We sell kits and ready-built craft from our catalogue to college drone labs and race clubs, and they keep asking for something faster than a flat racing quad. I'd like a rocket-shaped FPV racing quadcopter that takes off nose up from its own little launch stand. Plan on 300 a year. Parts, with tooling spread over three years, should come in under about 450 dollars, so that we can list it near 900.

It should do at least 120 km/h in level flight, and 8 minutes of gentle unloaded flying at an average of 160 W. It also has to lift a 100 g load, either a test weight or a small instrument. Customers already own 5 inch (127 mm) propellers with a 5 mm bore, 19 mm cameras with M2 side holes, and our six-cell pack: 22.2 V, 1.4 Ah, 78 x 38 x 38 mm, 222 g, on an XT60 plug. Use all three. Keep the craft on its stand, pack in, under 800 g and inside 300 x 300 x 450 mm, because that's our shipping box. The stand will be used on grass, so it mustn't tip on a 10 degree slope.

Students will handle this. They should be able to change the pack in the field without tools in about a minute, and set the camera by hand anywhere from 10 to 60 degrees off the body's axis. Whatever opens has to take a 20 N push while it's open. They'll also unplug things and put them back wrongly, and that mustn't burn anything out. Labs want a flight log with positions. It's for dry weather only, but it will stand in full sun.

---

**A tube drawn round the pack**

The pack is nearly a third of the flying mass and by far the biggest thing inside, so it sets the fuselage. Upright, with 3 mm corners, it needs a radius of 16 x √2 + 3 = 25.6 mm. Lying across, it needs a circle of √(78² + 38²) = 87 mm before any wall, about twice the frontal area of a 62 mm tube. It stands upright. With a carrier and guides round it, the tube is 62 mm across at the tail joint and 58.4 at the nose seam; the taper doubles as mould draft.

Without the stand the craft flies at about 0.75 kg, or 0.85 kg with the load, which weighs 8.3 N. Steering comes from the four motor speeds alone. Flaps on the fins would have little air over them at take-off, when control matters most.

**Pushing from behind**

Propellers ahead of the fins would blow their wake over them. I put them behind: each fin ends in a pod, and the motor and a pusher propeller trail it. The axes stand 141 mm apart, which leaves 14 mm between neighbouring tips and a width over the discs of 141 + 127 = 268 mm.

For 120 km/h (33 m/s) the pitch must outrun the craft. At 30,000 rpm a 91 mm pitch advances 0.091 x 500 = 45.5 m/s, or 164 km/h. At that rpm the real speed stays below it. The motor is a bought outrunner with 0.10 N m lasting and 0.16 N m peak. I take 11 N of thrust each at full throttle, an estimate to be tested. Hovering with the load needs 2.1 N each, so about 0.16 x 2.1 / 11 = 0.03 N m. Thrust presses the shaft's flange against the outer bearing, so the retaining clip carries none of it.

Moulded fins alone would be a soft mount for motors. A flat cross of 4 mm aluminium 7075 carries all four, with arms 7.4 mm wide. The weakest section is at a board screw's hole, 77 mm in from the motor, where 5.3 mm of width is left. If nothing else helped, 11 N would stress it to 11 x 77 / (5.3 x 4² / 6) = 60 MPa, about an eighth of yield. In fact each arm is also screwed to its fin 83 mm out. Carbon laminate would save some two fifths of the cross's 43 g, but I estimate 780 g against the limit of 800 without that, still to be weighed, and aluminium bends where laminate splinters. A 2.5 mm aluminium plate on top stiffens the centre, locates the body and takes the tail's screws.

**Getting the pack out past sixteen wires**

A side hatch would cut at least 78 x 38 mm out of a thin tube 62 mm across, and the tail end is full of electronics. So the pack leaves through the nose. A twist-off nose would wind up the wires to camera, video transmitter, satellite module and USB adapter. I hinge it at the rim instead, opening 115 degrees, with a bronze wire pin as the latch opposite. A rubber ring of 1 mm bore grips the 1.5 mm wire. The loom has 46 mm between the body's rim and its tie in the nose, and the open nose needs 40.

The 20 N push governs the hinge. The tip lies 70 mm from the pin, and the stop bears at most 5 mm from it, so the stop sees at least 20 x 70 / 5 = 280 N. Half of that on each end of a 2 mm pin, at the far edge of its cheek 3.5 mm out, gives 140 x 3.5 / 0.785 = 620 MPa. A plain steel pin could bend; the bought one is hardened to 40 to 48 HRC.

The pack is strapped into a sled on the bench. The sled slides into a cage on the centre plate, and two stops in the shut nose keep it down. Above the pack is a pocket of 39 x 32 x 56 mm for the load. Its mouth passes a block 54 mm high, or 3.9 x 3.2 x 5.4 = 67 cm³, so 100 g fits at 1.5 g/cm³. A pocket 40 mm lower would save that height and some 26 g, but it would pass only 17 cm³ and ask for 6 g/cm³, which few instruments reach. Foam from the box, cut to suit, fills what the load leaves. Sled and cage are off-centre in the round bore, so a sled put in half a turn round fouls the bore with its corners.

**What gets a mould**

At 300 a year the cost aim decides this. I estimate the body and tail at 55 and 21 dollars moulded, tools included over three years, against 155 and 57 sintered and painted. Both are moulded in ASA, which stands sunlight, with walls mostly 1 to 1.7 mm thick and 0.5 to 0.6 degrees of draft. Slides form the body's side slots and pin holes; the tail's outlets run out in ramps, so they need none. The nose comes to about the same either way, and has tie bridges and bosses that don't draw, so it is sintered nylon. Cage, sled, camera cradle and stand hub are sintered too.

**Current, air and plugs**

The speed controller and the flight controller hang under the cross on one set of screws. Air enters by eight side slots, passes the boards and leaves by twenty slots in the tail. Three wires per motor run under each arm, inside the tail's hollow fairings.

Full throttle draws 4 x 33 = 132 A, but the XT60 is rated 60 A. The flight controller therefore allows full power for 5 s in any minute and otherwise holds 60 A. Over such a minute the plug still heats as at √((132² x 5 + 60² x 55) / 60) = 69 A, so the 60 A must come down to 48.

Each pin-out gets its own plug width: four ways for receiver and satellite module, five for camera and transmitter, six for USB, eight between the boards. Only leads with the same pin-out can change places.

**Standing, building, mending**

The tail's tip slides over a 4.5 mm pin on the stand, and four legs put the feet on a 171 mm square. Even with all the mass at the pack's centre, 260 mm up, it tips only at atan(85 / 260) = 18 degrees.

Assembly starts at the cross: motors, centre plate, cage, speed controller, soldered phase wires, flight controller, loom. The body drops over the cage, the tail screws on from below, and the built-up nose is pinned on. Propellers go on while nothing is live, and the sled goes in after them.

**Against the brief**

- 120 km/h: to be tested; the pitch allows up to about 164 at 30,000 rpm. Full power lasts only 5 s, so whether the craft holds 120 on the limited current is to be tested too.
- 8 minutes at 160 W: to be tested. It takes 160 x 0.133 = 21 Wh of the pack's 31, and ideal hover power is about 57 W.
- 100 g load: met for thrust, for a steel weight and for an instrument within 39 x 32 x 54 mm, which at 100 g means 1.5 g/cm³ or more. Missed for a less dense instrument, which won't fit, so the labs' own are to be checked before the body's mould is made.
- Customers' propellers and pack: met for bore, size and plug. To be tested: whether the pack's leads reach past the load's pocket, which takes 70 mm; room for longer ones, and for the pack's balance lead, which has no place of its own.
- Customers' cameras: met for width and side screws. To be tested with each make: the lens's length, and a lead with our five-way pin-out.
- Mass under 800 g: to be weighed. I estimate 750 g for the pieces, with pack and stand, and 30 g for the wires. That makes about 780 g and leaves only 20 g. If the first craft comes out over, a laminate cross would take off 17 g.
- 300 x 300 x 450 mm: met, 268 x 268 x about 440.
- 10 degree slope: met, 18.
- Pack change: no tools, met; one minute, to be tested.
- Camera 10 to 60 degrees: met, 7 to 72, by a finger on the lens.
- 20 N on the open nose: the pin holds if the stop bears 3.5 mm or more from it, at 620 x 5 / 3.5 = 890 MPa against a yield of about 1,100 at 40 HRC. Where the stop bears, the nose's sintered lug and the moulded pocket round the pin are to be tested.
- Wrong plugs: met for two leads swapped, as one plug is too wide unless the pin-outs match. To be tested: a narrow plug pushed alone into a wider socket, and the transmitter run with its antenna off. That can burn out its output stage, so the antenna's plug must be glued in unless the bought unit proves to stand it.
- Log with positions: the satellite module and the flight controller's memory provide it. To be tested: how soon the module finds its position on the stand, where its antenna faces sideways and not up.
- Dry weather and sun: to be tested over a summer. If the pack passes 60 °C inside the dark shell, the ASA must be a light colour. The slots let wet grass in.
- 450 dollars: not costed; the whole parts list is to be priced before the moulds are ordered. Moulding the two big shells, sintering the small pieces and buying standard motors and a standard speed controller serve it.

I accept three more trade-offs. Full power comes only in 5 s bursts. The craft has no switch, so the XT60 is the only isolation. And the motor screws' heads sit inside the pods, so changing a motor means taking off nose, body and tail and unsoldering three wires.

The pack has no fuse, as is usual in racing, since one that blew in the air would drop the craft. So a short could set the leads alight. Each craft and kit therefore has a bought current-limiting lead in its box, to go between the XT60's halves at the first plug-in after any work on the wires. It limits at 1 A, and the boards draw about 0.3 A with the motors still. A short in a crash stays a risk, and an open one: the buyer has yet to say whether craft for students should carry a fuse after all.

design.py (build123d, millimetres) builds the pieces and their assembly, and ends with product, the parts list, where each made piece names the folder of its shop programs. Its other words: bodies: what moves as one, the first standing still; joins: how the copies of a body hold; joints: a tree, each at 0 in the pose drawn; after: joints that move first; holds_by: the pair that keeps a setting, or hand, or load; lifts_off: kept on by its weight, or free to be pulled out; flexible: thin and springy; stops: copies that meet at the end of a range; cables: drawn only; order: each copy with the way it comes from, and how far; show: about six seconds of the product at work; comes_out: pulls right out; in_place: wound, tied or threaded where it sits; yearly: how many are made in a year; spec: the ratings, loads, sizes and flows of such a product; aside: pushed off its place meanwhile; drives: what moves each axis; tools: tool points with their payload; balances: it walks, flies, swims or balances; tolerances: datums, sizes and fits that matter, by piece. Part 1 of 3:

FILE: design.py
"""Shaped FPV racing quadcopter with 5 inch pusher propellers, nose up on its launch stand."""
import math

from build123d import *


UP = (Align.CENTER, Align.CENTER, Align.MIN)
DOWN = (Align.CENTER, Align.CENTER, Align.MAX)
DIAGONALS = (45, 135, 225, 315)  # fins, arms, motors and legs
SIDES = (0, 90, 180, 270)  # tail screws

# Heights above the floor
STAND_H = 85
TAIL_L = 110
BODY_L = 183.4
SEAM_GAP = 0.6
NOSE_L = 57.3
JOINT_Z = STAND_H + TAIL_L
SEAM_Z = JOINT_Z + BODY_L + SEAM_GAP

# Rotors
ROTOR_PITCH = 141  # between neighbouring axes
ARM_R = ROTOR_PITCH / math.sqrt(2)
ROTOR_TURN = (42, 14, 32, 64)  # where each propeller's first blade stands
ROTOR_HAND = (-1, 1, -1, 1)  # +1 turns anticlockwise, seen from the nose

# Finned body, from the joint upward
DRAFT, SHUT_OFF = 0.6, 3
OVERRUN = 1  # fins, pods and rooms are drawn this far past the joint face
BODY_R, SHOULDER_R = 31, 29.5  # the tube tapers all the way, for draft
BODY_WALL = 1.4
COLLAR_Z, COLLAR_STEP, SEAM_R = 168, 0.15, 29.2
BORE_R = SEAM_R - BODY_WALL  # at the rim
FIN_TOP = 95.8  # where the leading edge leaves the tube
FIN_SWEEP = 51.4
FIN_T, FIN_EDGE = 11, 1.4
FIN_WALL, FIN_HOLLOW = 1.3, 0.85  # the share of the chord that is hollow
BLEND_R = 4  # between fuselage and fin, at the joint; it dies away toward both ends of the root
LEDGE_FROM, LEDGE_W, LEDGE_H = 76, 13, 2.8  # the fin's foot flares toward the pod
POD_R, POD_L, POD_TIP_R = 12.3, 28.5, 0.6
POD_WALL = 1  # leaves room for the heads of the motor's screws
VENT_COUNT, VENT_PITCH, VENT_W, VENT_L, VENT_Z = 4, 8, 3, 14, 11
FRAME_SCREW_R, FIN_BOSS_L = 83, 8

# Hinge and latch of the nose
PIN_X, PIN_DROP = 25.9, 8  # hinge pin at +x, latch pin at -x, both this far under the nose's rim
PIN_Z = BODY_L + SEAM_GAP - PIN_DROP
PIN_SINK, LUG_PLAY = 0.5, 0.3  # countersinks lead the pointed latch pin from hole to hole
HINGE_W, HINGE_R = 10, 2.85
HINGE_BOX_W, HINGE_BOX_H, GUSSET_H, GUSSET_T = 17, 14, 14, 1.4  # the body's pocket round the lug
HINGE_PIN_D, HINGE_PIN_L, HINGE_PLAY = 2, 20, 0.3
HINGE_PILOT, HINGE_PILOT_BAND = 1.9, 0.15  # the lug's hole as sintered, plus or minus; it is then drilled to the pin's size, so that the grooves bite
NOSE_SWING, LATCH_PULL = 115, 45
TAB_W, TAB_FLARE, LATCH_DEPTH = 6.6, 1.8, 10.6
CHEEK_X = 23.6  # the inner face of the latch's tab and block
LATCH_WIRE, LATCH_REACH, LATCH_SHANK, LATCH_NECK, LATCH_TAIL = 1.5, 16.5, 29, 5.5, 3
LATCH_BEND_R, LATCH_KNEE, LATCH_LOOP = 2.6, 68, 188
LATCH_PLAY, LATCH_POINT = 0.5, 0.5
GRIP_D, GRIP_BORE, GRIP_L = 3, 1, 3.2  # a ring of rubber tube in the nose's tab grips the wire with about 7 N
AERIAL_ANGLE, AERIAL_Z, AERIAL_DROOP, AERIAL_HOLE, COAX_D = 54, 3.5, 0.3, 3, 1.1  # where the video antenna's lead leaves the nose

# Nose, from its rim upward: (radius, height)
NOSE_PROFILE = [(SEAM_R, 0), (28.6, 11.5), (26.4, 23), (22.4, 35), (16.6, 46.5), (9.3, NOSE_L)]
NOSE_WALL = 1.5
RIDGE_RISE = (0.3, 0.3, 0.2, -0.1)  # a low ridge runs up from the latch's tab: its height at the profile's first rows
WINDOW = [(41, -7, 10, 8.1), (58, -11, 18.6, 10.8)]  # the camera's window flares upward: (height, centre x, half length, half width)

# Tail cone, from the crease under the joint downward: (radius, height)
TAIL_PROFILE = [(29.8, -11), (27.9, -22), (23.8, -46), (18.3, -69.5), (11.2, -90.5), (3.6, -TAIL_L)]
TAIL_WALL = 1.3
FAIRING_DEPTH, FAIRING_BLEND_R, FAIRING_BLEND_FROM = 12.8, 31.5, 54  # the trailing edge curves down into the cone
FAIRING_STATIONS = range(24, 89, 4)
FAIRING_WALL = 1.2
FAIRING_COVES = [(OVERRUN, 31, 5.5, BLEND_R), (-5, 30.4, 5.3, BLEND_R), (-10, 29.8, 4.9, 3.7), (-15, 29.1, 4, 3.1), (-20, 28.2, 2.55, 2.2),
                 (-25, 27.3, 1, 1)]  # the root blend runs on down the fairing: (height, cone's radius, fairing's half thickness, blend's radius)
MOUTH_TOP_R, MOUTH_TIP_R = 73, 85
TAIL_SCREW_R, CHANNEL_W, CHANNEL_LUG, CHANNEL_L = 26.1, 4.4, 2, 55
GILL_COUNT, GILL_W, GILL_TOP, GILL_L = 20, 1.9, -56.5, 17.5
GILL_FLOOR_R, GILL_SILL_Z = 17.6, -70.3  # the outlets run out in a ramp, so that they draw
SOCKET_D, SOCKET_CORE_D, SOCKET_L, SOCKET_WALL, SOCKET_FOOT = 4.9, 4.4, 26, 1.1, 6.5  # takes the stand's pin; cored, then drilled and countersunk
TAPE_TOP, TAPE_W, TAPE_T, TAPE_FROM, TAPE_ARC = -72.2, 9, 0.25, -88, 80
WHIP_ANGLE, WHIP_D = -27, 1  # the receiver's antenna
WHIP_RUN = [(19.4, -68), (14.85, -82.5)]  # (radius, height) where it lies on the cone

# Stand
ROD_D = 4.5
LEG_SLOPE = 33.7  # above the floor
HUB_H, HUB_SOCKET_D, HUB_SOCKET_L, HUB_WEB = 26.5, 7.6, 38.8, 2
HUB_COLUMN_D, HUB_COLUMN_Z = 8.8, -9
LEG_START = 13  # the socket's floor, along the leg from the hub's axis
STAND_PIN_OUT, STAND_PIN_IN = 36, 22
STAND_PIN_TAPER, STAND_PIN_TIP = 6, 1.6  # its point finds the tail's socket
STAND_PIN_L = STAND_PIN_IN + STAND_PIN_OUT
GLUE_PLAY = 0.3
ROD_CHAMFER = 0.4
LEG_REACH = 147  # from the hub's axis to the foot
LEG_L = LEG_REACH - LEG_START
LEG_APEX = (LEG_REACH - ROD_CHAMFER) * math.sin(math.radians(LEG_SLOPE)) + ROD_D / 2 * math.cos(math.radians(LEG_SLOPE))

# Cross frame and centre plate
FRAME_T, ARM_W, FRAME_FILLET = 4, 7.4, 1.8
WRIST_W, WRIST_FROM, WRIST_RUN = 11, 77.5, 4  # outside the fairing the arm widens round the frame screw
LOBE_R, MOTOR_PAD_R, SHAFT_RELIEF_D = 3.3, 9, 7.5
M3_CLOSE, M3_CLEAR, M2_CLEAR = 3.2, 3.4, 2.4
STACK_PITCH = 30.5  # standard flight stack, M3
EDGE_R = 3.5  # of the metal round a screw
CENTRE_W = STACK_PITCH + 2 * EDGE_R
FRAME_WINDOW = (18, 24, 4)
PLATE_T, PLATE_WINDOW = 2.5, (26, 26, 6)
EAR_W, EAR_FILLET, PILOT_PLAY = 5.6, 1, 0.25
PHASE_D, ARM_TAPE_R = 1.6, 58  # 20 AWG, taped under each arm at that radius
FRAME_Z = JOINT_Z - FRAME_T
PLATE_TOP = JOINT_Z + PLATE_T

# Battery, and the sled in which it and the payload come and go through the open nose; heights from the sled's underside
PACK_W, PACK_L, PACK_R, PACK_PLAY = 38, 78, 3, 0.6
PAD_T = 3
STRAP_W, STRAP_T, STRAP_LAP = 15, 1.2, 24
SLED_LEFT, SLED_RIGHT, SLED_FRONT, SLED_BACK, SLED_R = -21.6, 20.4, -20.2, 21.8, 27.3  # its outline, which fits the bay one way round
SLED_T, SLED_WALL, SPINE_T, SPINE_W, FLANGE_Y, SLED_LEAD = 2, 1.2, 1.6, 26, 11, 1.5
DECK_Z = SLED_T + PAD_T + PACK_L + PACK_PLAY  # the deck stops the pack in a crash
POCKET_FRONT, POCKET_H, POCKET_LIP = -13.7, 56, 2  # for the rated load, above the deck
ROOF_Z = DECK_Z + SLED_T + POCKET_H + SPINE_T
STRAP_Z = SLED_T + PAD_T + PACK_L / 2
HANDLE_Y, HANDLE_W, HANDLE_T = 11.5, 6, 3.4  # the handle ends level with the rim, under two stops in the nose

# Battery cage, which stands on the centre plate and guides the sled between four staves; heights from the joint
BAY_Z, FLOOR_T, FLOOR_WINDOW, BAY_PLAY = 21, 2, (24, 24, 4), 0.4
STAVE_W, STAVE_T, STAVE_TOP = 30, 1, 176
DUCT_TOP = 144  # only the +x stave, with the loom behind it, ends under the hinge's pocket: the body goes on one way round
CAGE_LEG_X, CAGE_LEG_W, CAGE_LEG_T, CAGE_SCREW_Y = 16, 22, 2, 5  # the legs stand clear of the vents
CLIP_ZS, CLIP_H, CLIP_WALL, CLIP_MOUTH = (55, 92, 132), 6, 1.3, 3  # snap clips behind the staves grip the power leads and the loom
SLED_Z = JOINT_Z + BAY_Z
PACK_Z = SLED_Z + SLED_T + PAD_T

# Outrunner motor, from its mounting face along the shaft
MOTOR_HOLES = 16  # standard motor face: four M3 holes, 16 across the centre
BASE_R, BASE_T, BASE_LEG_W = 10.6, 3.2, 5
BELL_BORE, FLANGE_T = 4.98, 0.6  # pressed on the shaft, against its flange
BELL_D, BELL_FROM, BELL_RIM, BELL_TO = 26, 5.5, 13.8, 15.3
MOTOR_H, SEAT_D, STUD_L = 18.4, 10, 12.6
STATOR_D, STATOR_H, STATOR_Z, TEETH, POLES, AIR_GAP = 21, 7, 6.2, 12, 14, 0.2
TUBE_D, TOOTH_W, COIL_OVER = 10.4, 2, 1.9
YOKE_T, FLUX_RING_T = 1.1, 1.3  # the iron under the teeth and behind the magnets
BEARING_BORE, BEARING_D, BEARING_W, BEARING_ZS = 4, 9, 4, (1, 10.4)  # 684

# Propeller
PROP_D, PROP_PITCH, PROP_HUB_D, PROP_HUB_T, PROP_BORE = 127, 91, 13, 7, 5  # standard 5 inch propeller, M5 shaft
BLADE_ROOT_ANGLE = 46
BLADE = [(4.5, 7, 2.6, 0, 3.5), (10, 8.6, 1.9, 0.2, 3.7), (18, 11.8, 1.5, 0.6, 4), (28, 13.8, 1.3, 0.9, 3.5), (40, 12.8, 1.1, 0.9, 3.1),
         (51, 10, 0.9, 0.2, 3.9), (59, 6.8, 0.7, -0.8, 5.3), (PROP_D / 2 - 0.1, 2.8, 0.5, -1.8, 6.4)]  # (radius, chord, thickness, lead, droop)
SEAT_Z = FRAME_Z - MOTOR_H

# Flight stack, hanging under the cross
BOARD_T, BOARD_HOLE = 1.6, 4
ESC_W, FC_W = 40, 38
GROMMET_D, GROMMET_LIP, SPACER_L, NUT_H = 6, 2.5, 2, 2.4
GROMMET_H = BOARD_T + 2 * GROMMET_LIP
ESC_Z = FRAME_Z - NUT_H - GROMMET_LIP - BOARD_T  # underside
FC_Z = ESC_Z - 2 * GROMMET_LIP - SPACER_L  # upper side
PHASE_PAD_X, PHASE_PAD_YS = 18.2, (10.4, 6.4, 2.4)
POWER_X, POWER_Y, POWER_D = 8, 22, 4  # 12 AWG
RISER_Y = 25.3  # where the power leads run up behind the cage
CAP_D, CAP_L = 10, 16
SH_H, SH_DEPTH, SH_PLUG_OUT = 2.9, 4.3, 2  # JST SH, 1 mm pitch
SERIAL_PINS, VIDEO_PINS, USB_PINS = 4, 5, 6  # each pin-out has a plug of its own width, at both ends of its lead
WIRE_D, LOOM_D = 0.8, 4  # 28 AWG; sixteen in a braided sleeve go to the nose
LOOM_RISE, LOOM_PASS, LOOM_ARCH = (23.9, -8), (23, -11.2), 15  # it rises behind the cage, passes beside the hinge, and arches that high over the nose's rim
PLUG_GRIP = 0.06  # plugs hold by friction
FC_TURN = 90  # the sockets of the nose's loom face +x, under the hinge
FC_MOUTH = 18.2  # the sockets' mouths, from the board's centre
FC_PORTS = {"esc": (180, 6.4, 8, False), "camera": (270, -7.5, VIDEO_PINS, False), "video": (270, 7.5, VIDEO_PINS, False),
            "gps": (270, -7.5, SERIAL_PINS, True), "receiver": (0, -6.5, SERIAL_PINS, False), "usb": (270, 7.3, USB_PINS, True)}  # (facing, place along the edge, pins, on the upper side)
XT60_W, XT60_T, XT60_L, XT60_PITCH = 15.6, 8.1, 8.5, 7.2  # standard XT60
PACK_LEAD_Y, XT60_KNEE_Z, XT60_SLOPE = -17.2, 365, 50  # the pair lies aslant in the bay's mouth, with finger room on both sides

# Camera, cradle and radio units
CAMERA_W, CAMERA_BACK, LENS_D, LENS_REACH = 19, 4.5, 13, 19.2  # standard micro camera, M2 side holes, M12 lens
CAMERA_X, CAMERA_Z, CAMERA_TILT = 3.5, 41.7, 35
CAMERA_RANGE = (-28, 37)  # from that tilt back to the window's end, and on to the cradle's stop
LENS_NECK_R = 5.8
WASHER_D, WASHER_T, WASHER_SQUEEZE = 5, 1, 0.2  # rubber, under the camera's screws
CRADLE_Z, CRADLE_T, CRADLE_SCREW_Y, CHEEK_T = 23, 2, 19.5, 2
VTX_W, VTX_PITCH, VTX_GAP, VTX_T = 26, 20, 3.5, 1.2  # standard 20 mm pattern, M2
APRON_X, APRON_Z, GPS_Y, GPS_W, GPS_T = 15.5, 11.5, -1, 18, 5
USB_BOARD, USB_SHELL, USB_MOUTH = (14, 18), (8.94, 3.16), (8.34, 2.56)  # standard USB-C receptacle
USB_Y, USB_HOLES = -2.5, [(4, 6), (4, -1.5)]  # M2
RX_L, RX_W, FOAM_T, FOAM_W = 18, 11, 1, 10
MCU_W, MCU_H = 10, 1.5  # LQFP-64
INSERT_L = 4
LEAD_IN = 0.3

# Cable tie, and the bridge that it binds a cable to
CABLE_TIE_BUNDLE = 6.4  # across bridge and cable
CABLE_TIE_W = 2.5  # strap width
CABLE_TIE_T = 1  # strap thickness
CABLE_TIE_HEAD_L = 5  # head length, along the strap
CABLE_TIE_HEAD_W = 4.7  # width over all
CABLE_TIE_HEAD_H = 3.6  # head height, outward from the bundle
BRIDGE_SPAN, BRIDGE_LEG = 3.2, 1.6


def polar(radius, angle, z=0.0):
    return (radius * math.cos(math.radians(angle)), radius * math.sin(math.radians(angle)), z)


def square(half_x, half_y):
    return [(half_x, half_y), (-half_x, half_y), (-half_x, -half_y), (half_x, -half_y)]


def inset(profile, wall):
    """The profile of a cone's inner face, one wall thickness in."""
    points = []
    for k, (r, z) in enumerate(profile):
        (r0, z0), (r1, z1) = profile[max(k - 1, 0)], profile[min(k + 1, len(profile) - 1)]
        points.append((r - wall * math.hypot(1, (r1 - r0) / (z1 - z0)), z))
    return points


def cone(profile):
    """A solid of revolution whose side is a smooth curve through (radius, height)."""
    with BuildPart() as solid:
        with BuildSketch(Plane.XZ):
            with BuildLine():
                Spline(*profile)
                Polyline(profile[-1], (0, profile[-1][1]), (0, profile[0][1]), profile[0])
            make_face()
        revolve()
    return solid.part


def turned(points):
    """A solid of revolution from a polygon of (radius, height)."""
    with BuildPart() as solid:
        with BuildSketch(Plane.XZ):
            with BuildLine():
                Polyline(*points, close=True)
            make_face()
        revolve()
    return solid.part


def bore(d, depth):
    """A hole that goes down from z = 0, with a lead-in chamfer."""
    return turned([(0, 0), (d / 2 + LEAD_IN, 0), (d / 2, -LEAD_IN), (d / 2, -depth), (0, -depth)])


def ogive(wall):
    """The pod: an ogive with a blunt tip, or the room one wall inside it. It starts under the joint face, which gives its foot draft."""
    arc = (POD_R**2 + (POD_L + OVERRUN) ** 2) / (2 * POD_R)
    height = lambda r: math.sqrt((arc - wall) ** 2 - (r + arc - POD_R) ** 2) - OVERRUN
    foot = (POD_R - wall, -OVERRUN)
    with BuildPart() as solid:
        with BuildSketch(Plane.XZ):
            with BuildLine():
                ThreePointArc(foot, (POD_R / 2, height(POD_R / 2)), (POD_TIP_R, height(POD_TIP_R)))
                Polyline((POD_TIP_R, height(POD_TIP_R)), (0, height(POD_TIP_R)), (0, -OVERRUN), foot)
            make_face()
        revolve()
    return solid.part


def fin_chord(radius):
    return FIN_TOP - (radius - BODY_R) * math.tan(math.radians(FIN_SWEEP))


def fin_half(radius, z):
    """Half the fin's thickness."""
    share = z / fin_chord(radius)
    return FIN_T / 2 - (FIN_T - FIN_EDGE) / 2 * share * (0.3 + 0.7 * share)


def fin_section(radius, wall):
    """The front half of a biconvex aerofoil, at that distance from the fuselage's axis."""
    top = fin_chord(radius) * (FIN_HOLLOW if wall else 1)
    half = lambda z: fin_half(radius, z) - wall
    with BuildSketch(Plane.YZ.offset(radius)) as section:
        with BuildLine():
            for side in (1, -1):
                ThreePointArc(*[(side * half(z), z) for z in (-OVERRUN, top / 2, top)])
            for z in (-OVERRUN, top):
                Line((half(z), z), (-half(z), z))
        make_face()
    return section.sketch


def fairing_flank(radius, wall):
    """The control points of one flank of the aerofoil's rear half, which closes behind the arm."""
    depth = FAIRING_DEPTH + FAIRING_BLEND_R - math.sqrt(FAIRING_BLEND_R**2 - max(FAIRING_BLEND_FROM - radius, 0) ** 2)
    half, deep, land = FIN_T / 2 - wall, depth - 1.9 * wall, FIN_EDGE / 2 - 0.15 * wall
    return [(half, OVERRUN), (half - 0.008 * deep, -0.55 * deep), (0.85 * half, -0.7 * deep), (land, -deep)]


def fairing_section(radius, wall):
    flank = fairing_flank(radius, wall)
    with BuildSketch(Plane.YZ.offset(radius)) as section:
        with BuildLine():
            for side in (1, -1):
                Bezier(*[(side * y, z) for y, z in flank])
            for y, z in (flank[0], flank[-1]):
                Line((y, z), (-y, z))
        make_face()
    return section.sketch


def blend_section(z, tube_r, half, radius):
    """The two coves between the fuselage and a fin of that half thickness; their edges dip just under both skins."""
    dip = 0.15
    centre = Vector(math.sqrt((tube_r + radius) ** 2 - (half + radius) ** 2), half + radius)
    ways = [Vector(0, -1), (Vector(0, -1) - centre.normalized()).normalized(), -centre.normalized()]
    cove = [centre + way * (radius + depth) for way, depth in zip(ways, (dip, 0, dip))]
    with BuildSketch(Plane.XY.offset(z)) as section:
        with BuildLine():
            for side in (1, -1):
                ThreePointArc(*[(p.X, side * p.Y) for p in cove])
            for p in (cove[0], cove[-1]):
                Line((p.X, p.Y), (p.X, -p.Y))
        make_face()
    return section.sketch


def tie_place(radius, angle, z, upright):
    """Where a cable is tied to the nose's wall: x points at the wall, y runs along the cable."""
    return Rot(0, 0, angle) * Pos(radius, 0, z) * Rot(90 * upright, 0, 0)


def tie_bridge(cable_d):
    """A grooved bar on two legs; the tie goes round the bar and the cable in its groove."""
    r = CABLE_TIE_BUNDLE / 2
    with BuildPart() as bridge:
        with BuildSketch(Plane.XZ):
            Circle(r)
            with Locations((cable_d / 2 - 2 * r, 0)):
                SlotCenterToCenter(2 * r, cable_d, mode=Mode.SUBTRACT)
        extrude(amount=BRIDGE_SPAN / 2 + BRIDGE_LEG, both=True)
        with Locations((1, 0)):
            with GridLocations(0, BRIDGE_SPAN + BRIDGE_LEG, 1, 2):
                Box(8, BRIDGE_LEG, 5, align=(Align.MIN, Align.CENTER, Align.CENTER))
    return bridge.part


LOOM_TIES = [Pos(22.3, -6, 9) * Rot(90, 0, 180), tie_place(22.6, -110, 7, False)]  # on the cage's +x leg, and in the nose
COAX_TIE = tie_place(21.8, AERIAL_ANGLE, 12, True) * Rot(180, 0, 0)


def pin_hole(x, z, d, sinks):
    """A hole along y, countersunk at each face (y) that its pin, coming from -y, has to enter."""
    with BuildPart() as hole:
        with Locations(Plane((x, 0, z), z_dir=(0, 1, 0))):
            Cylinder(d / 2, 2 * BODY_R)
        with Locations(*[Plane((x, y, z), z_dir=(0, 1, 0)) for y in sinks]):
            Cone(d / 2 + PIN_SINK, d / 2, PIN_SINK, align=UP)
    return hole.part


def tab_outline(play):
    """The latch's tab as seen from outside, hanging from z = 0; it flares at its root."""
    half = TAB_W / 2 + play
    side = [(half + TAB_FLARE, 0), (half + 0.1, -TAB_FLARE - play / 2), (half, -LATCH_DEPTH)]
    with BuildSketch(Plane.YZ.offset(-CHEEK_X + play)) as outline:
        Polygon(*side, *[(-y, z) for y, z in reversed(side)], align=None)
    return outline.sketch


# Each shell is its skin, less its room, less its holes.


def tube_r(z):
    return BODY_R - (BODY_R - SHOULDER_R) * z / COLLAR_Z


def body_bore(play):
    return turned([(0, -OVERRUN), (BODY_R - BODY_WALL - play, -OVERRUN), (BORE_R - play, BODY_L), (0, BODY_L)])


def body_notches():
    """Where the nose's lug and tab pass through the rim."""
    reach = HINGE_R + LUG_PLAY
    with BuildPart() as notches:
        with BuildSketch(Plane.XZ):  # the open nose's lug lies flat on the sloping floor
            with Locations((PIN_X, PIN_Z)):
                Circle(reach)
                Polygon((-reach - 0.1, PIN_DROP), (-reach, 0), (2 * reach, 0), (2 * reach, PIN_DROP), align=None)
                with Locations(Rot(0, 0, -NOSE_SWING) * Pos(HINGE_R, 0)):
                    Rectangle(2 * HINGE_R, 10, align=(Align.MAX, Align.MIN))
        extrude(amount=HINGE_W, both=True)
        with BuildSketch(Plane.XY.offset(PIN_Z - PIN_DROP)):
            Rectangle(3 * BODY_R, HINGE_W + LUG_PLAY)
        extrude(amount=2 * PIN_DROP, taper=-DRAFT, mode=Mode.INTERSECT)
        extrude(Pos(0, 0, BODY_L + SEAM_GAP) * tab_outline(LUG_PLAY), amount=10, dir=(-1, 0, 0))
        mouth, far = (LATCH_WIRE + LATCH_PLAY) / 2, TAB_W / 2 + LUG_PLAY
        with Locations(Plane((-PIN_X, far, PIN_Z), z_dir=(0, 1, 0))):  # leads the latch pin into the far hole; open upward, so that it draws
            Cone(mouth + PIN_SINK, mouth, PIN_SINK, align=UP)
        with BuildSketch(Plane.XY.offset(PIN_Z)):
            with Locations((-PIN_X, far - PIN_SINK)):
                Trapezoid(2 * (mouth + 2 * PIN_SINK), 2 * PIN_SINK, 45, align=(Align.CENTER, Align.MIN))
        extrude(amount=PIN_DROP, taper=-DRAFT)
        with Locations(*[(-PIN_X, side * (far + 4), BODY_L) for side in (1, -1)]):  # core out the latch's block
            Cone(0.9, 1.1, 5, align=DOWN)
    return notches.part


def body_skin():
    with BuildPart() as fin:
        loft([fin_section(r, 0) for r in (BODY_R - 4, ARM_R - 4)], ruled=True)
        coves = [(z, BLEND_R * (1 - (z / FIN_TOP) ** 4)) for z in range(-OVERRUN, 90, 15)]
        loft([blend_section(z, tube_r(z), fin_half(tube_r(z) + r, z), r) for z, r in coves])
        with BuildSketch(Plane.XY.offset(-OVERRUN)):
            Polygon((LEDGE_FROM, FIN_T / 2 - 0.5), (LEDGE_FROM, 0.5 - FIN_T / 2), (ARM_R - 9, -LEDGE_W / 2), (ARM_R - 9, LEDGE_W / 2), align=None)
        extrude(amount=LEDGE_H + OVERRUN, taper=2)
        with Locations((ARM_R, 0)):
            add(ogive(0))
    with BuildPart() as skin:
        add(turned([(0, 0), (BODY_R, 0), (SHOULDER_R, COLLAR_Z - COLLAR_STEP), (SHOULDER_R - COLLAR_STEP, COLLAR_Z), (SEAM_R, BODY_L), (0, BODY_L)]))
        with PolarLocations(0, 4, DIAGONALS[0]):
            add(fin.part)
        split(bisect_by=Plane.XY, keep=Keep.TOP)
        add(body_notches(), mode=Mode.SUBTRACT)
    return skin.part


def body_room():
    front, foot, core = SLED_RIGHT + BAY_PLAY, BODY_L - HINGE_BOX_H, FIN_HOLLOW * fin_chord(FRAME_SCREW_R)
    with BuildPart() as fin:
        loft([fin_section(r, FIN_WALL) for r in (BODY_R - 6, ARM_R - 4)], ruled=True)
        with Locations((ARM_R, 0)):
            add(ogive(POD_WALL))
        with BuildSketch(Plane.XY.offset(-OVERRUN)):  # boss for the frame screw
            with Locations((FRAME_SCREW_R, 0)):
                Rectangle(FIN_BOSS_L, FIN_T)
        extrude(amount=FIN_TOP / 2, taper=-DRAFT, mode=Mode.SUBTRACT)
        with Locations((FRAME_SCREW_R, 0)):  # the M3 insert's hole, cored on above it
            add(turned([(0, -OVERRUN), (2, -OVERRUN), (2, INSERT_L), (1.85, INSERT_L), (1.6, core / 2), (0.6, core), (0, core)]))
    with BuildPart() as gussets:
        with BuildSketch(Plane.XY.offset(foot - GUSSET_H)):
            with Locations((front + 5.3, 0)):
                with GridLocations(0, HINGE_BOX_W - 2 * GUSSET_T, 1, 2):
                    Rectangle(10, GUSSET_T)
        extrude(amount=GUSSET_H, taper=-DRAFT)
        split(bisect_by=Plane((front, 0, foot), z_dir=(GUSSET_H, 0, BORE_R - front)), keep=Keep.TOP)
    with BuildPart() as room:
        add(body_bore(0))
        with PolarLocations(0, 4, DIAGONALS[0]):
            add(fin.part)
        with BuildSketch(Plane.XY.offset(foot)):  # the pocket round the hinge's notch, whose sides carry the pin
            with Locations((front + 0.15, 0)):
                Rectangle(10, HINGE_BOX_W, align=(Align.MIN, Align.CENTER))
        extrude(amount=HINGE_BOX_H, taper=-DRAFT, mode=Mode.SUBTRACT)
        add(gussets.part, mode=Mode.SUBTRACT)
        with BuildSketch(Plane.XZ):  # the latch's block leans, where the mould's halves shut in its notch
            deep = LATCH_DEPTH + 1
            Polygon((-CHEEK_X, BODY_L), (-BODY_R, BODY_L), (-BODY_R, BODY_L - deep), (-CHEEK_X - deep * math.tan(math.radians(SHUT_OFF)), BODY_L - deep), align=None)
        extrude(amount=BODY_R, both=True, mode=Mode.SUBTRACT)
    return room.part


def body_side_holes(side):
    """The four vents and the ends of the two pin holes in the +y or -y wall."""
    with BuildPart() as holes:
        with BuildSketch(Plane.XZ.offset(-side * (BODY_R - 6))):
            with Locations((0, VENT_Z)):
                with GridLocations(VENT_PITCH, 0, VENT_COUNT, 1):
                    SlotOverall(VENT_L, VENT_W, rotation=90)
        extrude(amount=-side * 7, taper=-DRAFT)
        for x, d, start in ((PIN_X, HINGE_PIN_D + HINGE_PLAY, HINGE_W / 2), (-PIN_X, LATCH_WIRE + LATCH_PLAY, TAB_W / 2)):
            with Locations(Plane((x, side * start, PIN_Z), x_dir=(0, 0, 1), z_dir=(0, side, 0))):
                Cylinder(d / 2, 17, align=UP)
    return holes.part


def make_finned_body():
    with BuildPart() as body:
        add(body_skin())
        add(body_room(), mode=Mode.SUBTRACT)
        for side in (1, -1):
            add(body_side_holes(side), mode=Mode.SUBTRACT)
    return body.part


def nose_lugs():
    """The hinge's lug and the latch's tab, under the rim."""
    with BuildPart() as lugs:
        extrude(tab_outline(0), amount=10, dir=(-1, 0, 0))
        Cylinder(SEAM_R, LATCH_DEPTH, align=DOWN, mode=Mode.INTERSECT)
        with Locations((-PIN_X - GRIP_D / 2, 0, GRIP_D / 2 - PIN_DROP)):  # the grip's pocket
            Box(6, GRIP_L, 6, align=(Align.MIN, Align.CENTER, Align.MAX), mode=Mode.SUBTRACT)
        with BuildSketch(Plane.XZ):
            with Locations((PIN_X, -PIN_DROP)):
                Circle(HINGE_R)
                Rectangle(2 * HINGE_R, PIN_DROP, align=(Align.CENTER, Align.MIN))
        extrude(amount=HINGE_W / 2, both=True)
        add(pin_hole(PIN_X, -PIN_DROP, HINGE_PILOT, [-HINGE_W / 2]), mode=Mode.SUBTRACT)
        add(pin_hole(-PIN_X, -PIN_DROP, LATCH_WIRE + LATCH_PLAY, [-TAB_W / 2, GRIP_L / 2]), mode=Mode.SUBTRACT)
    return lugs.part


def nose_skin():
    with BuildPart() as skin:
        add(cone(NOSE_PROFILE))
        for (r, z), rise in zip(NOSE_PROFILE, RIDGE_RISE):
            with BuildSketch(Plane.XY.offset(z)):
                Polygon((-r - rise, 0), (1 - r - rise, -4), (1 - r - rise, 4), align=None)
        loft()
        for height, x, half_length, half_width in WINDOW:
            with BuildSketch(Plane.XY.offset(height)):
                with Locations((x, 0)):
                    Ellipse(half_length, half_width)
        loft(ruled=True, mode=Mode.SUBTRACT)
    return skin.part


def nose_room():
    with BuildPart() as room:
        add(cone(inset(NOSE_PROFILE, NOSE_WALL)))
        with Locations((PIN_X - HINGE_R, 0)):  # lug and tab run on up the wall as pads
            Box(10, HINGE_BOX_W, NOSE_L, align=(Align.MIN, Align.CENTER, Align.MIN), mode=Mode.SUBTRACT)
        with BuildSketch(Plane.XZ):
            Polygon((-CHEEK_X, 0), (-SEAM_R, 24), (-SEAM_R, 0), align=None)
        extrude(amount=TAB_W / 2 + TAB_FLARE, both=True, mode=Mode.SUBTRACT)
        for side in (1, -1):  # the stops over the sled's handle
            with BuildSketch(Plane.XZ.offset(-HANDLE_Y)):
                Polygon(*[(side * x, z) for x, z in ((SLED_RIGHT - HANDLE_T, 0), (SEAM_R, 0), (SEAM_R, 8), (SLED_RIGHT + 2, 8), (SLED_RIGHT + 2, 2.2), (SLED_RIGHT - HANDLE_T, 2.2))], align=None)
            extrude(amount=HANDLE_W / 2, both=True, mode=Mode.SUBTRACT)
        for place, d in ((LOOM_TIES[1], LOOM_D), (COAX_TIE, COAX_D)):
            with Locations(place):
                add(tie_bridge(d), mode=Mode.SUBTRACT)
        with BuildSketch(Plane.XY.offset(CRADLE_Z + CRADLE_T)):  # bosses for the cradle
            with PolarLocations(CRADLE_SCREW_Y + 3, 2, 90):
                SlotCenterToCenter(6, 6)
        extrude(amount=20, mode=Mode.SUBTRACT)
        with Locations((0, CRADLE_SCREW_Y, CRADLE_Z + CRADLE_T), (0, -CRADLE_SCREW_Y, CRADLE_Z + CRADLE_T)):  # the M2 inserts' holes
            add(turned([(0, 0), (1.5, 0), (1.5, INSERT_L), (1.2, INSERT_L), (1.2, INSERT_L + 2), (0, INSERT_L + 2)]))
    return room.part


def make_nose():
    with BuildPart() as nose:
        add(nose_skin())
        add(nose_room(), mode=Mode.SUBTRACT)
        add(nose_lugs())
        with Locations(Plane(polar(SEAM_R, AERIAL_ANGLE, AERIAL_Z), z_dir=polar(1, AERIAL_ANGLE, -AERIAL_DROOP))):  # passes the antenna's U.FL plug
            Cylinder(AERIAL_HOLE / 2, 6, mode=Mode.SUBTRACT)
    return nose.part


def tail_channels(wall):
    """The four screw channels, which run out as the cone narrows, or their backs, one wall further in."""
    top = 0 if wall else -CHANNEL_LUG
    with BuildPart() as channels:
        with BuildSketch(Plane.XY.offset(top)):
            with PolarLocations(TAIL_SCREW_R + 3, 4):
                SlotCenterToCenter(6, CHANNEL_W + 2 * wall)
        extrude(amount=-CHANNEL_L, taper=-DRAFT)
    return channels.part


def tail_gills(floor_r):
    """The ring of air outlets, from that radius outward."""
    with BuildPart() as gill:
        with BuildSketch(Plane.XY.offset(GILL_TOP)):
            with Locations((floor_r + 3, 0)):
                Rectangle(6, GILL_W)
        extrude(amount=-GILL_L, taper=-DRAFT)
        fillet(gill.edges().group_by(Axis.Z)[-1].filter_by(Axis.X), 0.4 * GILL_W)
    with BuildPart() as gills:
        with PolarLocations(0, GILL_COUNT, 180 / GILL_COUNT):
            add(gill.part)
    return gills.part


def tail_hull(wall):
    """The cone and the steeper band above its crease, or the room one wall inside them."""
    profile = inset(TAIL_PROFILE, wall)
    with BuildPart() as hull:
        add(cone(profile))
        add(turned([(0, 0), (BODY_R - wall, 0), profile[0], (0, profile[0][1])]))
    return hull.part


def tail_skin():
    with BuildPart() as fairing:
        loft([fairing_section(r, 0) for r in FAIRING_STATIONS])
        loft([blend_section(*row) for row in FAIRING_COVES])
        split(bisect_by=Plane.XY, keep=Keep.BOTTOM)
        split(bisect_by=Plane((MOUTH_TOP_R, 0, 0), z_dir=(FAIRING_DEPTH, 0, MOUTH_TIP_R - MOUTH_TOP_R)), keep=Keep.BOTTOM)
    with BuildPart() as skin:
        add(tail_hull(0))
        with PolarLocations(0, 4, DIAGONALS[0]):
            add(fairing.part)
        add(tail_channels(0), mode=Mode.SUBTRACT)
    return skin.part


def tail_room():
    spread = SOCKET_L * math.tan(math.radians(DRAFT))
    mouth, tip, top = SOCKET_CORE_D / 2, -TAIL_L, SOCKET_L - TAIL_L
    with BuildPart() as duct:  # holds the arm and the phase wires
        loft([fairing_section(r, FAIRING_WALL) for r in FAIRING_STATIONS])
        split(bisect_by=Plane.XY, keep=Keep.BOTTOM)
    with BuildPart() as sills:  # each outlet's ramp starts with a flat land
        add(tail_gills(GILL_FLOOR_R - 1.5))
        add(tail_gills(GILL_FLOOR_R), mode=Mode.SUBTRACT)
        split(bisect_by=Plane.XY.offset(GILL_SILL_Z), keep=Keep.TOP)
    with BuildPart() as room:
        add(tail_hull(TAIL_WALL))
        add(sills.part)
        with PolarLocations(0, 4, DIAGONALS[0]):
            add(duct.part)
        add(tail_channels(FAIRING_WALL), mode=Mode.SUBTRACT)
        with PolarLocations(TAIL_SCREW_R, 4):
            Cylinder(M2_CLEAR / 2, CHANNEL_LUG, align=DOWN)
        outside = SOCKET_D / 2 + SOCKET_WALL  # the socket for the stand's pin
        add(turned([(0, tip), (BODY_R, tip), (BODY_R, tip + SOCKET_FOOT), (outside + spread, tip + SOCKET_FOOT), (outside, top), (0, top)]), mode=Mode.SUBTRACT)
        add(turned([(0, tip), (mouth - spread, tip), (mouth, top), (0, top)]))
    return room.part


def make_tail_cone():
    with BuildPart() as tail:
        add(tail_skin())
        add(tail_room(), mode=Mode.SUBTRACT)
        add(tail_gills(GILL_FLOOR_R), mode=Mode.SUBTRACT)
        with Locations(Pos(0, 0, -TAIL_L) * Rot(180, 0, 0)):
            add(bore(SOCKET_D, SOCKET_L), mode=Mode.SUBTRACT)
    return tail.part


STACK_HOLES = square(STACK_PITCH / 2, STACK_PITCH / 2)
VTX_HOLES = square(VTX_PITCH / 2, VTX_PITCH / 2)
ROTORS = square(ROTOR_PITCH / 2, ROTOR_PITCH / 2)
MOTOR_SCREWS = [(x + dx, y + dy) for x, y in ROTORS for dx, dy, _ in [polar(MOTOR_HOLES / 2, a) for a in SIDES]]
FRAME_SCREWS = [polar(FRAME_SCREW_R, a)[:2] for a in DIAGONALS]
TAIL_SCREWS = [polar(TAIL_SCREW_R, a)[:2] for a in SIDES]
CAGE_SCREWS = [(side * CAGE_LEG_X, CAGE_SCREW_Y) for side in (1, -1)]


def inside_corners(face):
    """The corners of an outline at which the material turns more than 180 degrees."""
    ring = lambda v: sum(face.is_inside((v.X + dx, v.Y + dy, 0)) for dx, dy, _ in [polar(0.1, a + 2) for a in range(0, 360, 10)])
    return [v for v in face.outer_wire().vertices() if ring(v) > 19]


def make_cross_frame():
    wrist = [(WRIST_FROM, ARM_W / 2), (WRIST_FROM + WRIST_RUN, WRIST_W / 2), (ARM_R, WRIST_W / 2)]
    with BuildPart() as frame:
        with BuildSketch() as outline:
            Rectangle(CENTRE_W, CENTRE_W)
            with PolarLocations(0, 2, DIAGONALS[0], 180):
                Rectangle(2 * ARM_R, ARM_W)
            with PolarLocations(0, 4, DIAGONALS[0]):
                Polygon(*[(r, -t) for r, t in wrist], *reversed(wrist), align=None)
            with Locations(*ROTORS):
                Circle(MOTOR_PAD_R)
            with Locations(*MOTOR_SCREWS):
                Circle(LOBE_R)
            fillet(inside_corners(outline.face()), FRAME_FILLET)
            RectangleRounded(*FRAME_WINDOW, mode=Mode.SUBTRACT)  # the capacitor lies in it
            with Locations(*ROTORS):
                Circle(SHAFT_RELIEF_D / 2, mode=Mode.SUBTRACT)
            with Locations(*MOTOR_SCREWS):
                Circle(M3_CLOSE / 2, mode=Mode.SUBTRACT)
            with Locations(*FRAME_SCREWS, *STACK_HOLES):
                Circle(M3_CLEAR / 2, mode=Mode.SUBTRACT)
            with Locations(*CAGE_SCREWS):
                Circle(M2_CLEAR / 2, mode=Mode.SUBTRACT)
        extrude(amount=FRAME_T)
    return frame.part


def sled_way(grow):
    """The sled's outline without its cut corners, that much larger all round."""
    with BuildSketch() as way:
        with Locations((SLED_LEFT - grow, SLED_FRONT - grow)):
            Rectangle(SLED_RIGHT - SLED_LEFT + 2 * grow, SLED_BACK - SLED_FRONT + 2 * grow, align=Align.MIN)
    return way.sketch


def make_battery_cage():
    wide, duct = 2 * BODY_R, SLED_RIGHT + BAY_PLAY
    with BuildPart() as cage:
        with BuildSketch(Plane.XY.offset(BAY_Z - FLOOR_T)):  # each stave is a channel, whose edges bear on the body's bore
            with PolarLocations(0, 2, 0, 180):
                Rectangle(wide, STAVE_W)
            with PolarLocations(0, 2, 0, 180):
                Rectangle(wide, STAVE_W - 2 * STAVE_T, mode=Mode.SUBTRACT)
            add(sled_way(BAY_PLAY + STAVE_T))
        extrude(amount=STAVE_TOP - BAY_Z + FLOOR_T)
        with BuildSketch(Plane.XY.offset(BAY_Z)):
            add(sled_way(BAY_PLAY))
            with GridLocations(STAVE_W + BODY_R, STAVE_W + BODY_R, 2, 2):
                Rectangle(BODY_R, BODY_R)
        extrude(amount=STAVE_TOP, mode=Mode.SUBTRACT)
        with BuildSketch(Plane.XY.offset(BAY_Z)):
            RectangleRounded(*FLOOR_WINDOW)
            with Locations(*STACK_HOLES):  # a long key reaches the stack's screws
                Circle(2)
        extrude(amount=-FLOOR_T, mode=Mode.SUBTRACT)
        with Locations((duct, 0, DUCT_TOP)):
            Box(wide, wide, STAVE_TOP, align=(Align.MIN, Align.CENTER, Align.MIN), mode=Mode.SUBTRACT)
        for z in CLIP_ZS:
            with BuildSketch(Plane.XY.offset(z)):
                with Locations(*[Pos(side * XT60_PITCH / 2, RISER_Y) * Rot(0, 0, 90) for side in (1, -1)], LOOM_RISE):
                    with Locations((-POWER_D / 2 - 0.5, 0)):
                        Rectangle(POWER_D + 0.2, POWER_D + 2 * CLIP_WALL, align=(Align.MIN, Align.CENTER))
                    Circle(POWER_D / 2 - 0.1, mode=Mode.SUBTRACT)
                    Rectangle(POWER_D, CLIP_MOUTH, align=(Align.MIN, Align.CENTER), mode=Mode.SUBTRACT)
            extrude(amount=CLIP_H)
        with BuildSketch(Plane.XY.offset(PLATE_T)):  # legs
            with GridLocations(2 * CAGE_LEG_X, 0, 2, 1):
                Rectangle(CAGE_LEG_T, CAGE_LEG_W)
            with Locations(*CAGE_SCREWS):
                Circle(3)
        extrude(amount=BAY_Z - FLOOR_T - PLATE_T)
        with Locations(*[(x, y, PLATE_T) for x, y in CAGE_SCREWS]):
            Cylinder(1.5, INSERT_L + 1, align=UP, mode=Mode.SUBTRACT)  # M2 inserts
        with Locations(LOOM_TIES[0]):
            add(tie_bridge(LOOM_D))
        add(body_bore(PILOT_PLAY), mode=Mode.INTERSECT)
    return cage.part


def strap_outline(grow):
    """Round the pack and the sled's spine, that much further out."""
    corner = PACK_W / 2 - PACK_R
    side = [(corner, -corner), (corner, corner), (SPINE_W / 2, corner + SPINE_T)]
    with BuildSketch() as outline:
        Polygon(*side, *[(-x, y) for x, y in reversed(side)], align=None)
        offset(amount=PACK_R + grow)
    return outline.sketch


def make_battery_sled():
    wide, back, height = 2 * SLED_R, PACK_W / 2, BODY_L - BAY_Z
    pocket_z, front = DECK_Z + SLED_T, POCKET_FRONT - SLED_WALL
    with BuildPart() as sled:
        with BuildSketch():
            add(sled_way(0))
            Circle(SLED_R, mode=Mode.INTERSECT)
        extrude(amount=ROOF_Z)
        chamfer(sled.edges().group_by(Axis.Z)[0], SLED_LEAD)
        with BuildSketch(Plane.XY.offset(SLED_T)):  # the pack goes in from the front, against the spine and between its two flanges
            RectangleRounded(PACK_W + PACK_PLAY, PACK_W, PACK_R)
            with Locations((0, FLANGE_Y)):
                Rectangle(wide, wide, align=(Align.CENTER, Align.MAX))
        extrude(amount=DECK_Z - SLED_T, mode=Mode.SUBTRACT)
        with Locations((0, back + SPINE_T)):  # the strap passes behind the spine, between a runner at each edge
            Box(SPINE_W, wide, ROOF_Z, align=(Align.CENTER, Align.MIN, Align.MIN), mode=Mode.SUBTRACT)
        with BuildSketch(Plane.XY.offset(STRAP_Z)):  # the strap's waist
            Rectangle(wide, wide)
            add(strap_outline(0) & Rectangle(SPINE_W + 2 * PACK_R, wide, mode=Mode.PRIVATE), mode=Mode.SUBTRACT)
        extrude(amount=STRAP_W / 2 + 0.5, both=True, mode=Mode.SUBTRACT)
        with BuildSketch(Plane.XY.offset(pocket_z)):  # the payload's pocket, which the cage's -x stave shuts
            with Locations((SLED_RIGHT - SLED_WALL, POCKET_FRONT)):
                RectangleRounded(wide, back - POCKET_FRONT, PACK_R, align=(Align.MAX, Align.MIN))
        extrude(amount=POCKET_H, mode=Mode.SUBTRACT)
        with Locations((SLED_LEFT, POCKET_FRONT, pocket_z)):
            Box(SLED_WALL, back - PACK_R - POCKET_FRONT, POCKET_LIP, align=(Align.MIN, Align.MIN, Align.MIN))
        with Locations((0, front, pocket_z)):  # the pack's leads rise through a notch in the deck, in front of the pocket
            Box(wide, wide, ROOF_Z, align=(Align.CENTER, Align.MAX, Align.MIN), mode=Mode.SUBTRACT)
            Box(XT60_W, wide, 3 * SLED_T, align=(Align.CENTER, Align.MAX, Align.CENTER), mode=Mode.SUBTRACT)
        with BuildSketch(Plane.YZ):  # the handle, buttressed from the spine
            Polygon((HANDLE_Y - HANDLE_W / 2, ROOF_Z), (back - 1, ROOF_Z), (HANDLE_Y + HANDLE_W / 2, height), (HANDLE_Y - HANDLE_W / 2, height), align=None)
        extrude(amount=SLED_RIGHT, both=True)
        with BuildSketch(Plane.XZ):
            with Locations((0, ROOF_Z)):
                RectangleRounded(2 * (SLED_RIGHT - HANDLE_T), height - HANDLE_T - ROOF_Z, PACK_R, align=(Align.CENTER, Align.MIN))
        extrude(amount=-wide, mode=Mode.SUBTRACT)
    return sled.part


def make_battery_pad():
    with BuildPart() as pad:
        with BuildSketch():
            RectangleRounded(PACK_W - 5, PACK_W - 5, PACK_R)
        extrude(amount=PAD_T)
    return pad.part


def make_foam_pad():
    with BuildPart() as pad:
        with BuildSketch():
            RectangleRounded(FOAM_W, FOAM_W, 1)
        extrude(amount=FOAM_T)
    return pad.part


USB_IN_NOSE = Pos(CRADLE_T - APRON_X - INSERT_L, USB_Y, APRON_Z) * Rot(0, -90, 0)

def make_camera_cradle():
    pivot = CAMERA_Z - CRADLE_Z
    stop = (Pos(CAMERA_X, 0, pivot) * Rot(0, -CAMERA_TILT - CAMERA_RANGE[1], 0) * Pos(-LENS_NECK_R, 0, 13)).position
    with BuildPart() as cradle:
        with BuildSketch():
            RectangleRounded(VTX_W, VTX_W, 3)
            SlotCenterToCenter(2 * CRADLE_SCREW_Y, 5.4, rotation=90)
            Rectangle(2 * APRON_X, FOAM_W + 2)
            RectangleRounded(16, 13, 3, mode=Mode.SUBTRACT)  # cooling air passes to the transmitter
        extrude(amount=CRADLE_T)
        for side in (1, -1):  # the cheeks that clamp the camera
            with BuildSketch(Plane.XZ.offset(side * CAMERA_W / 2)):
                with Locations((CAMERA_X, pivot)):
                    Circle(3.2)
                Polygon((-6, CRADLE_T), (8, CRADLE_T), (CAMERA_X + 3.2, pivot), (CAMERA_X - 3.2, pivot), align=None)
                with Locations((CAMERA_X, pivot)):
                    Circle(M2_CLEAR / 2 - 0.1, mode=Mode.SUBTRACT)
            extrude(amount=side * CHEEK_T)
        with Locations((stop.X, 0)):  # the lens rests on this post at its full tilt
            Box(2.4, 6, stop.Z, align=(Align.MAX, Align.CENTER, Align.MIN))
        with Locations((APRON_X, 0)):  # apron for the satellite module
            Box(CRADLE_T, FOAM_W + 2, CRADLE_Z - APRON_Z + FOAM_W / 2 + 1, align=(Align.MAX, Align.CENTER, Align.MAX))
        with Locations((CRADLE_T - APRON_X, 0, CRADLE_T)):  # apron for the USB adapter, which bears on its lower part
            Box(INSERT_L, USB_BOARD[1] - 4, CRADLE_Z - APRON_Z + USB_BOARD[0] / 2, align=(Align.MAX, Align.CENTER, Align.MAX))
        with Locations(*[Pos(0, 0, -CRADLE_Z) * USB_IN_NOSE * Pos(x, y) for x, y in USB_HOLES]):
            Cylinder(1.5, INSERT_L, align=DOWN, mode=Mode.SUBTRACT)  # M2 inserts
        with Locations(*VTX_HOLES):  # bosses for the transmitter
            Cylinder(3, VTX_GAP, align=DOWN)
        with Locations(*[(x, y, -VTX_GAP) for x, y in VTX_HOLES]):
            Cylinder(1.5, VTX_GAP + CRADLE_T, align=UP, mode=Mode.SUBTRACT)  # M2 inserts
        with Locations((0, CRADLE_SCREW_Y), (0, -CRADLE_SCREW_Y)):
            Cylinder(M2_CLEAR / 2, CRADLE_T, align=UP, mode=Mode.SUBTRACT)
    return cradle.part


def make_centre_plate():  # stiffens the cross, centres the body on it and takes the tail's screws
    with BuildPart() as plate:
        with BuildSketch() as outline:
            with PolarLocations(0, 2, 0, 180):
                Rectangle(2 * BODY_R, EAR_W)
            Circle(BODY_R - BODY_WALL - PILOT_PLAY, mode=Mode.INTERSECT)
            fillet([v for v in outline.vertices() if Vector(v).length > CENTRE_W / 2], EAR_FILLET)
            RectangleRounded(CENTRE_W, CENTRE_W, EDGE_R)
            fillet(inside_corners(outline.face()), EAR_FILLET)
            RectangleRounded(*PLATE_WINDOW, mode=Mode.SUBTRACT)
            with Locations(*STACK_HOLES):
                Circle(M3_CLEAR / 2, mode=Mode.SUBTRACT)
            with Locations(*CAGE_SCREWS):
                Circle(M2_CLEAR / 2, mode=Mode.SUBTRACT)
            with Locations(*TAIL_SCREWS):
                Circle(1, mode=Mode.SUBTRACT)  # tapped M2
        extrude(amount=PLATE_T)
    return plate.part


def leg_plane(angle, distance, apex):
    """Square to a leg, that far down it from the stand's axis."""
    way = Vector(polar(math.cos(math.radians(LEG_SLOPE)), angle, -math.sin(math.radians(LEG_SLOPE))))
    return Plane(Vector(0, 0, apex) + way * distance, x_dir=polar(1, angle + 90), z_dir=way)


def make_stand_hub():
    apex = LEG_APEX - STAND_H
    heel = leg_plane(0, HUB_SOCKET_L, apex)
    with BuildPart() as hub:
        add(turned([(0, -1), (HUB_SOCKET_D / 2 - 0.4, -1), (HUB_SOCKET_D / 2 - 0.4, HUB_COLUMN_Z + 2.5), (HUB_COLUMN_D / 2, HUB_COLUMN_Z), (HUB_COLUMN_D / 2, -HUB_H), (0, -HUB_H)]))
        for angle in DIAGONALS:
            with Locations(leg_plane(angle, 0, apex)):
                Cylinder(HUB_SOCKET_D / 2, HUB_SOCKET_L, align=UP)
            with BuildSketch(Plane.XZ.rotated((0, 0, angle))):  # web under the socket
                toe = heel.origin.X - (heel.origin.Z + HUB_H) * math.tan(math.radians(LEG_SLOPE))
                Polygon((0, apex), (0, -HUB_H), (toe, -HUB_H), (heel.origin.X, heel.origin.Z), align=None)
            extrude(amount=HUB_WEB / 2, both=True)
        split(bisect_by=Plane.XY, keep=Keep.BOTTOM)
        for angle in DIAGONALS:
            with Locations(leg_plane(angle, HUB_SOCKET_L, apex)):
                add(bore(ROD_D + GLUE_PLAY, HUB_SOCKET_L - LEG_START), mode=Mode.SUBTRACT)
        add(bore(ROD_D + GLUE_PLAY, STAND_PIN_IN), mode=Mode.SUBTRACT)
    return hub.part


def make_stand_leg():
    with BuildPart() as leg:
        Cylinder(ROD_D / 2, LEG_L, align=UP)
        chamfer(leg.edges().filter_by(GeomType.CIRCLE), ROD_CHAMFER)
    return leg.part


def make_stand_pin():
    r = ROD_D / 2
    with BuildPart() as pin:
        add(turned([(0, 0), (r - ROD_CHAMFER, 0), (r, ROD_CHAMFER), (r, STAND_PIN_L - STAND_PIN_TAPER), (STAND_PIN_TIP / 2, STAND_PIN_L), (0, STAND_PIN_L)]))
    return pin.part


def make_latch_pin():
    """Spring bronze wire along y, pointed, with a finger loop that stands out from the fuselage."""
    with BuildPart() as pin:
        with BuildLine() as path:
            shank = Line((0, LATCH_REACH), (0, LATCH_REACH - LATCH_SHANK))
            knee = JernArc(shank @ 1, shank % 1, LATCH_BEND_R, -LATCH_KNEE)
            neck = PolarLine(knee @ 1, LATCH_NECK, direction=knee % 1)
            loop = JernArc(neck @ 1, neck % 1, LATCH_BEND_R, -LATCH_LOOP)
            PolarLine(loop @ 1, LATCH_TAIL, direction=loop % 1)
        with BuildSketch(Plane((0, LATCH_REACH, 0), z_dir=(0, -1, 0))):
            Circle(LATCH_WIRE / 2)
        sweep(path=path.wire())
        chamfer([end.edge() for end in pin.faces().filter_by(GeomType.PLANE)], LATCH_POINT)
    return pin.part


def make_flight_controller():
    with BuildPart() as board:
        with BuildSketch():
            RectangleRounded(FC_W, FC_W, (FC_W - STACK_PITCH) / 2)
            with Locations(*STACK_HOLES):
                Circle(BOARD_HOLE / 2, mode=Mode.SUBTRACT)
        extrude(amount=BOARD_T)
    return board.part


# Bought: the outrunner motor


def make_motor_base():
    with BuildPart() as base:
        with BuildSketch():
            Circle(TUBE_D / 2 + 1)
            with PolarLocations(0, 2, 0, 180):
                SlotOverall(2 * BASE_R, BASE_LEG_W)
        extrude(amount=BASE_T)
        add(turned([(0, 0), (BASE_R + 0.3, 0), (BASE_R + 0.3, 0.4), (BASE_R - 0.8, BASE_T), (0, BASE_T)]), mode=Mode.INTERSECT)
        Cylinder(TUBE_D / 2, BEARING_ZS[1] + BEARING_W, align=UP)
        Cylinder(BEARING_D / 2 - 0.8, MOTOR_H, align=UP, mode=Mode.SUBTRACT)
        Cylinder(BEARING_D / 2, BEARING_ZS[0] + BEARING_W, align=UP, mode=Mode.SUBTRACT)
        with Locations((0, 0, BEARING_ZS[1])):
            Cylinder(BEARING_D / 2, BEARING_W, align=UP, mode=Mode.SUBTRACT)
        with PolarLocations(MOTOR_HOLES / 2, 4):
            Cylinder(1.5, BASE_T, align=UP, mode=Mode.SUBTRACT)
    return base.part


def make_motor_stator():
    with BuildPart() as stator:
        with BuildSketch(Plane.XY.offset(STATOR_Z)):
            Circle(STATOR_D / 2)
            Circle(STATOR_D / 2 - 0.7, mode=Mode.SUBTRACT)
            with PolarLocations(STATOR_D / 2, TEETH, 180 / TEETH):
                Rectangle(3, 1.2, mode=Mode.SUBTRACT)  # slot openings
            with PolarLocations(STATOR_D / 4, TEETH):
                Rectangle(STATOR_D / 2 - 0.6, TOOTH_W)
            Circle(TUBE_D / 2 + YOKE_T)
            Circle(TUBE_D / 2, mode=Mode.SUBTRACT)
        extrude(amount=STATOR_H)
    return stator.part


def make_motor_windings():
    inner, outer = TUBE_D / 2 + YOKE_T, STATOR_D / 2 - 1.1
    with BuildPart() as coil:
        for radius, width in ((inner, 3.1), (outer, 4.5)):
            with BuildSketch(Plane.YZ.offset(radius)):
                with Locations((0, STATOR_Z + STATOR_H / 2)):
                    RectangleRounded(width, STATOR_H + 2 * COIL_OVER, 1.4)
        loft(ruled=True)
        with Locations((0, 0, STATOR_Z)):
            Box(STATOR_D, TOOTH_W, STATOR_H, align=UP, mode=Mode.SUBTRACT)
    with BuildPart() as windings:
        with PolarLocations(0, TEETH):
            add(coil.part)
        with BuildSketch(Plane.XY.offset(STATOR_Z - 1.4)):  # the links from coil to coil
            Circle(inner + 0.6)
            Circle(inner - 0.5, mode=Mode.SUBTRACT)
        extrude(amount=0.9)
    return windings.part


def make_motor_magnet_ring():
    gap_r, iron_r = STATOR_D / 2 + AIR_GAP, BELL_D / 2 - FLUX_RING_T
    with BuildPart() as ring:
        with BuildSketch(Plane.XY.offset(STATOR_Z)):  # the magnets
            Circle(iron_r)
            Circle(gap_r, mode=Mode.SUBTRACT)
            with PolarLocations(gap_r + 1, POLES):
                Rectangle(3, 0.9, mode=Mode.SUBTRACT)
        extrude(amount=STATOR_H)
        add(turned([(iron_r, BELL_FROM), (BELL_D / 2, BELL_FROM), (BELL_D / 2, BELL_RIM), (iron_r, BELL_RIM)]))
    return ring.part


def make_motor_bell():
    hub_z = BEARING_ZS[1] + BEARING_W + FLANGE_T
    with BuildPart() as bell:
        add(turned([(BELL_BORE / 2, hub_z), (3.4, hub_z), (3.9, hub_z + 0.6), (9.6, BELL_TO + 0.1), (11.2, BELL_RIM), (BELL_D / 2, BELL_RIM), (BELL_D / 2, BELL_TO - 0.3),
                    (BELL_D / 2 - 0.5, BELL_TO + 0.2), (SEAT_D / 2 + 0.6, MOTOR_H - 0.6), (SEAT_D / 2, MOTOR_H), (BELL_BORE / 2, MOTOR_H)]))
        with BuildSketch(Plane.XY.offset(BELL_RIM)) as windows:  # air windows between six spokes
            Circle(11)
            Circle(SEAT_D / 2 + 0.9, mode=Mode.SUBTRACT)
            with PolarLocations(0, 3, 0, 180):
                Rectangle(BELL_D, 2.4, mode=Mode.SUBTRACT)
            fillet(windows.vertices(), 0.9)
        extrude(amount=MOTOR_H, mode=Mode.SUBTRACT)
    return bell.part


def make_motor_shaft():
    r, groove, flange, top = BEARING_BORE / 2, BEARING_ZS[0], BEARING_ZS[1] + BEARING_W, MOTOR_H + STUD_L
    with BuildPart() as shaft:
        add(turned([(0, -0.6), (r, -0.6), (r, groove - 0.6), (1.6, groove - 0.6), (1.6, groove), (r, groove), (r, flange), (2.8, flange), (2.8, flange + FLANGE_T),
                    (PROP_BORE / 2, flange + FLANGE_T), (PROP_BORE / 2, top - 0.5), (PROP_BORE / 2 - 0.5, top), (0, top)]))
    return shaft.part


def make_motor_clip():
    with BuildPart() as clip:
        with BuildSketch():
            Circle(3.2)
            Circle(1.6, mode=Mode.SUBTRACT)
            with Locations((2.5, 0)):
                Rectangle(5, 2.6, mode=Mode.SUBTRACT)
        extrude(amount=0.6)
    return clip.part


def make_bearing_outer():  # with its balls and shields
    with BuildPart() as ring:
        add(turned([(2.85, 0.3), (3.8, 0.3), (3.8, 0), (BEARING_D / 2, 0), (BEARING_D / 2, BEARING_W), (3.8, BEARING_W), (3.8, BEARING_W - 0.3), (2.85, BEARING_W - 0.3)]))
    return ring.part


def make_bearing_inner():
    with BuildPart() as ring:
        Cylinder(2.8, BEARING_W, align=UP)
        Cylinder(BEARING_BORE / 2, BEARING_W, align=UP, mode=Mode.SUBTRACT)
    return ring.part


def blade_section(radius, chord, thick, lead, droop, hand):
    """A cambered section whose leading edge is toward the nose and on the side to which it turns."""
    angle = min(math.degrees(math.atan(PROP_PITCH / (2 * math.pi * radius))), BLADE_ROOT_ANGLE)
    c, s = math.cos(math.radians(angle)), math.sin(math.radians(angle))
    place = lambda along, up: (hand * (lead + along * chord * c - up * s), along * chord * s + up * c - droop)
    camber = 0.045 * chord
    with BuildSketch(Plane.YZ.offset(radius)) as section:
        with BuildLine():
            for side in (1, -1):
                Bezier(place(0.5, 0), place(0.5, side * 0.8 * thick), place(0.05, 2 * camber + side * 0.6 * thick), place(-0.5, side * 0.1))
            Line(place(-0.5, 0.1), place(-0.5, -0.1))
        make_face()
    return section.sketch


def make_propeller(hand):
    with BuildPart() as blade:
        loft([blade_section(*row, hand) for row in BLADE])
    with BuildPart() as propeller:
        Cylinder(PROP_HUB_D / 2, PROP_HUB_T, align=DOWN)
        with PolarLocations(0, 3):
            add(blade.part)
        Cylinder(PROP_BORE / 2 + 0.025, PROP_HUB_T, align=DOWN, mode=Mode.SUBTRACT)
    return propeller.part


def make_propeller_ccw():
    return make_propeller(1)


def make_propeller_cw():
    return make_propeller(-1)
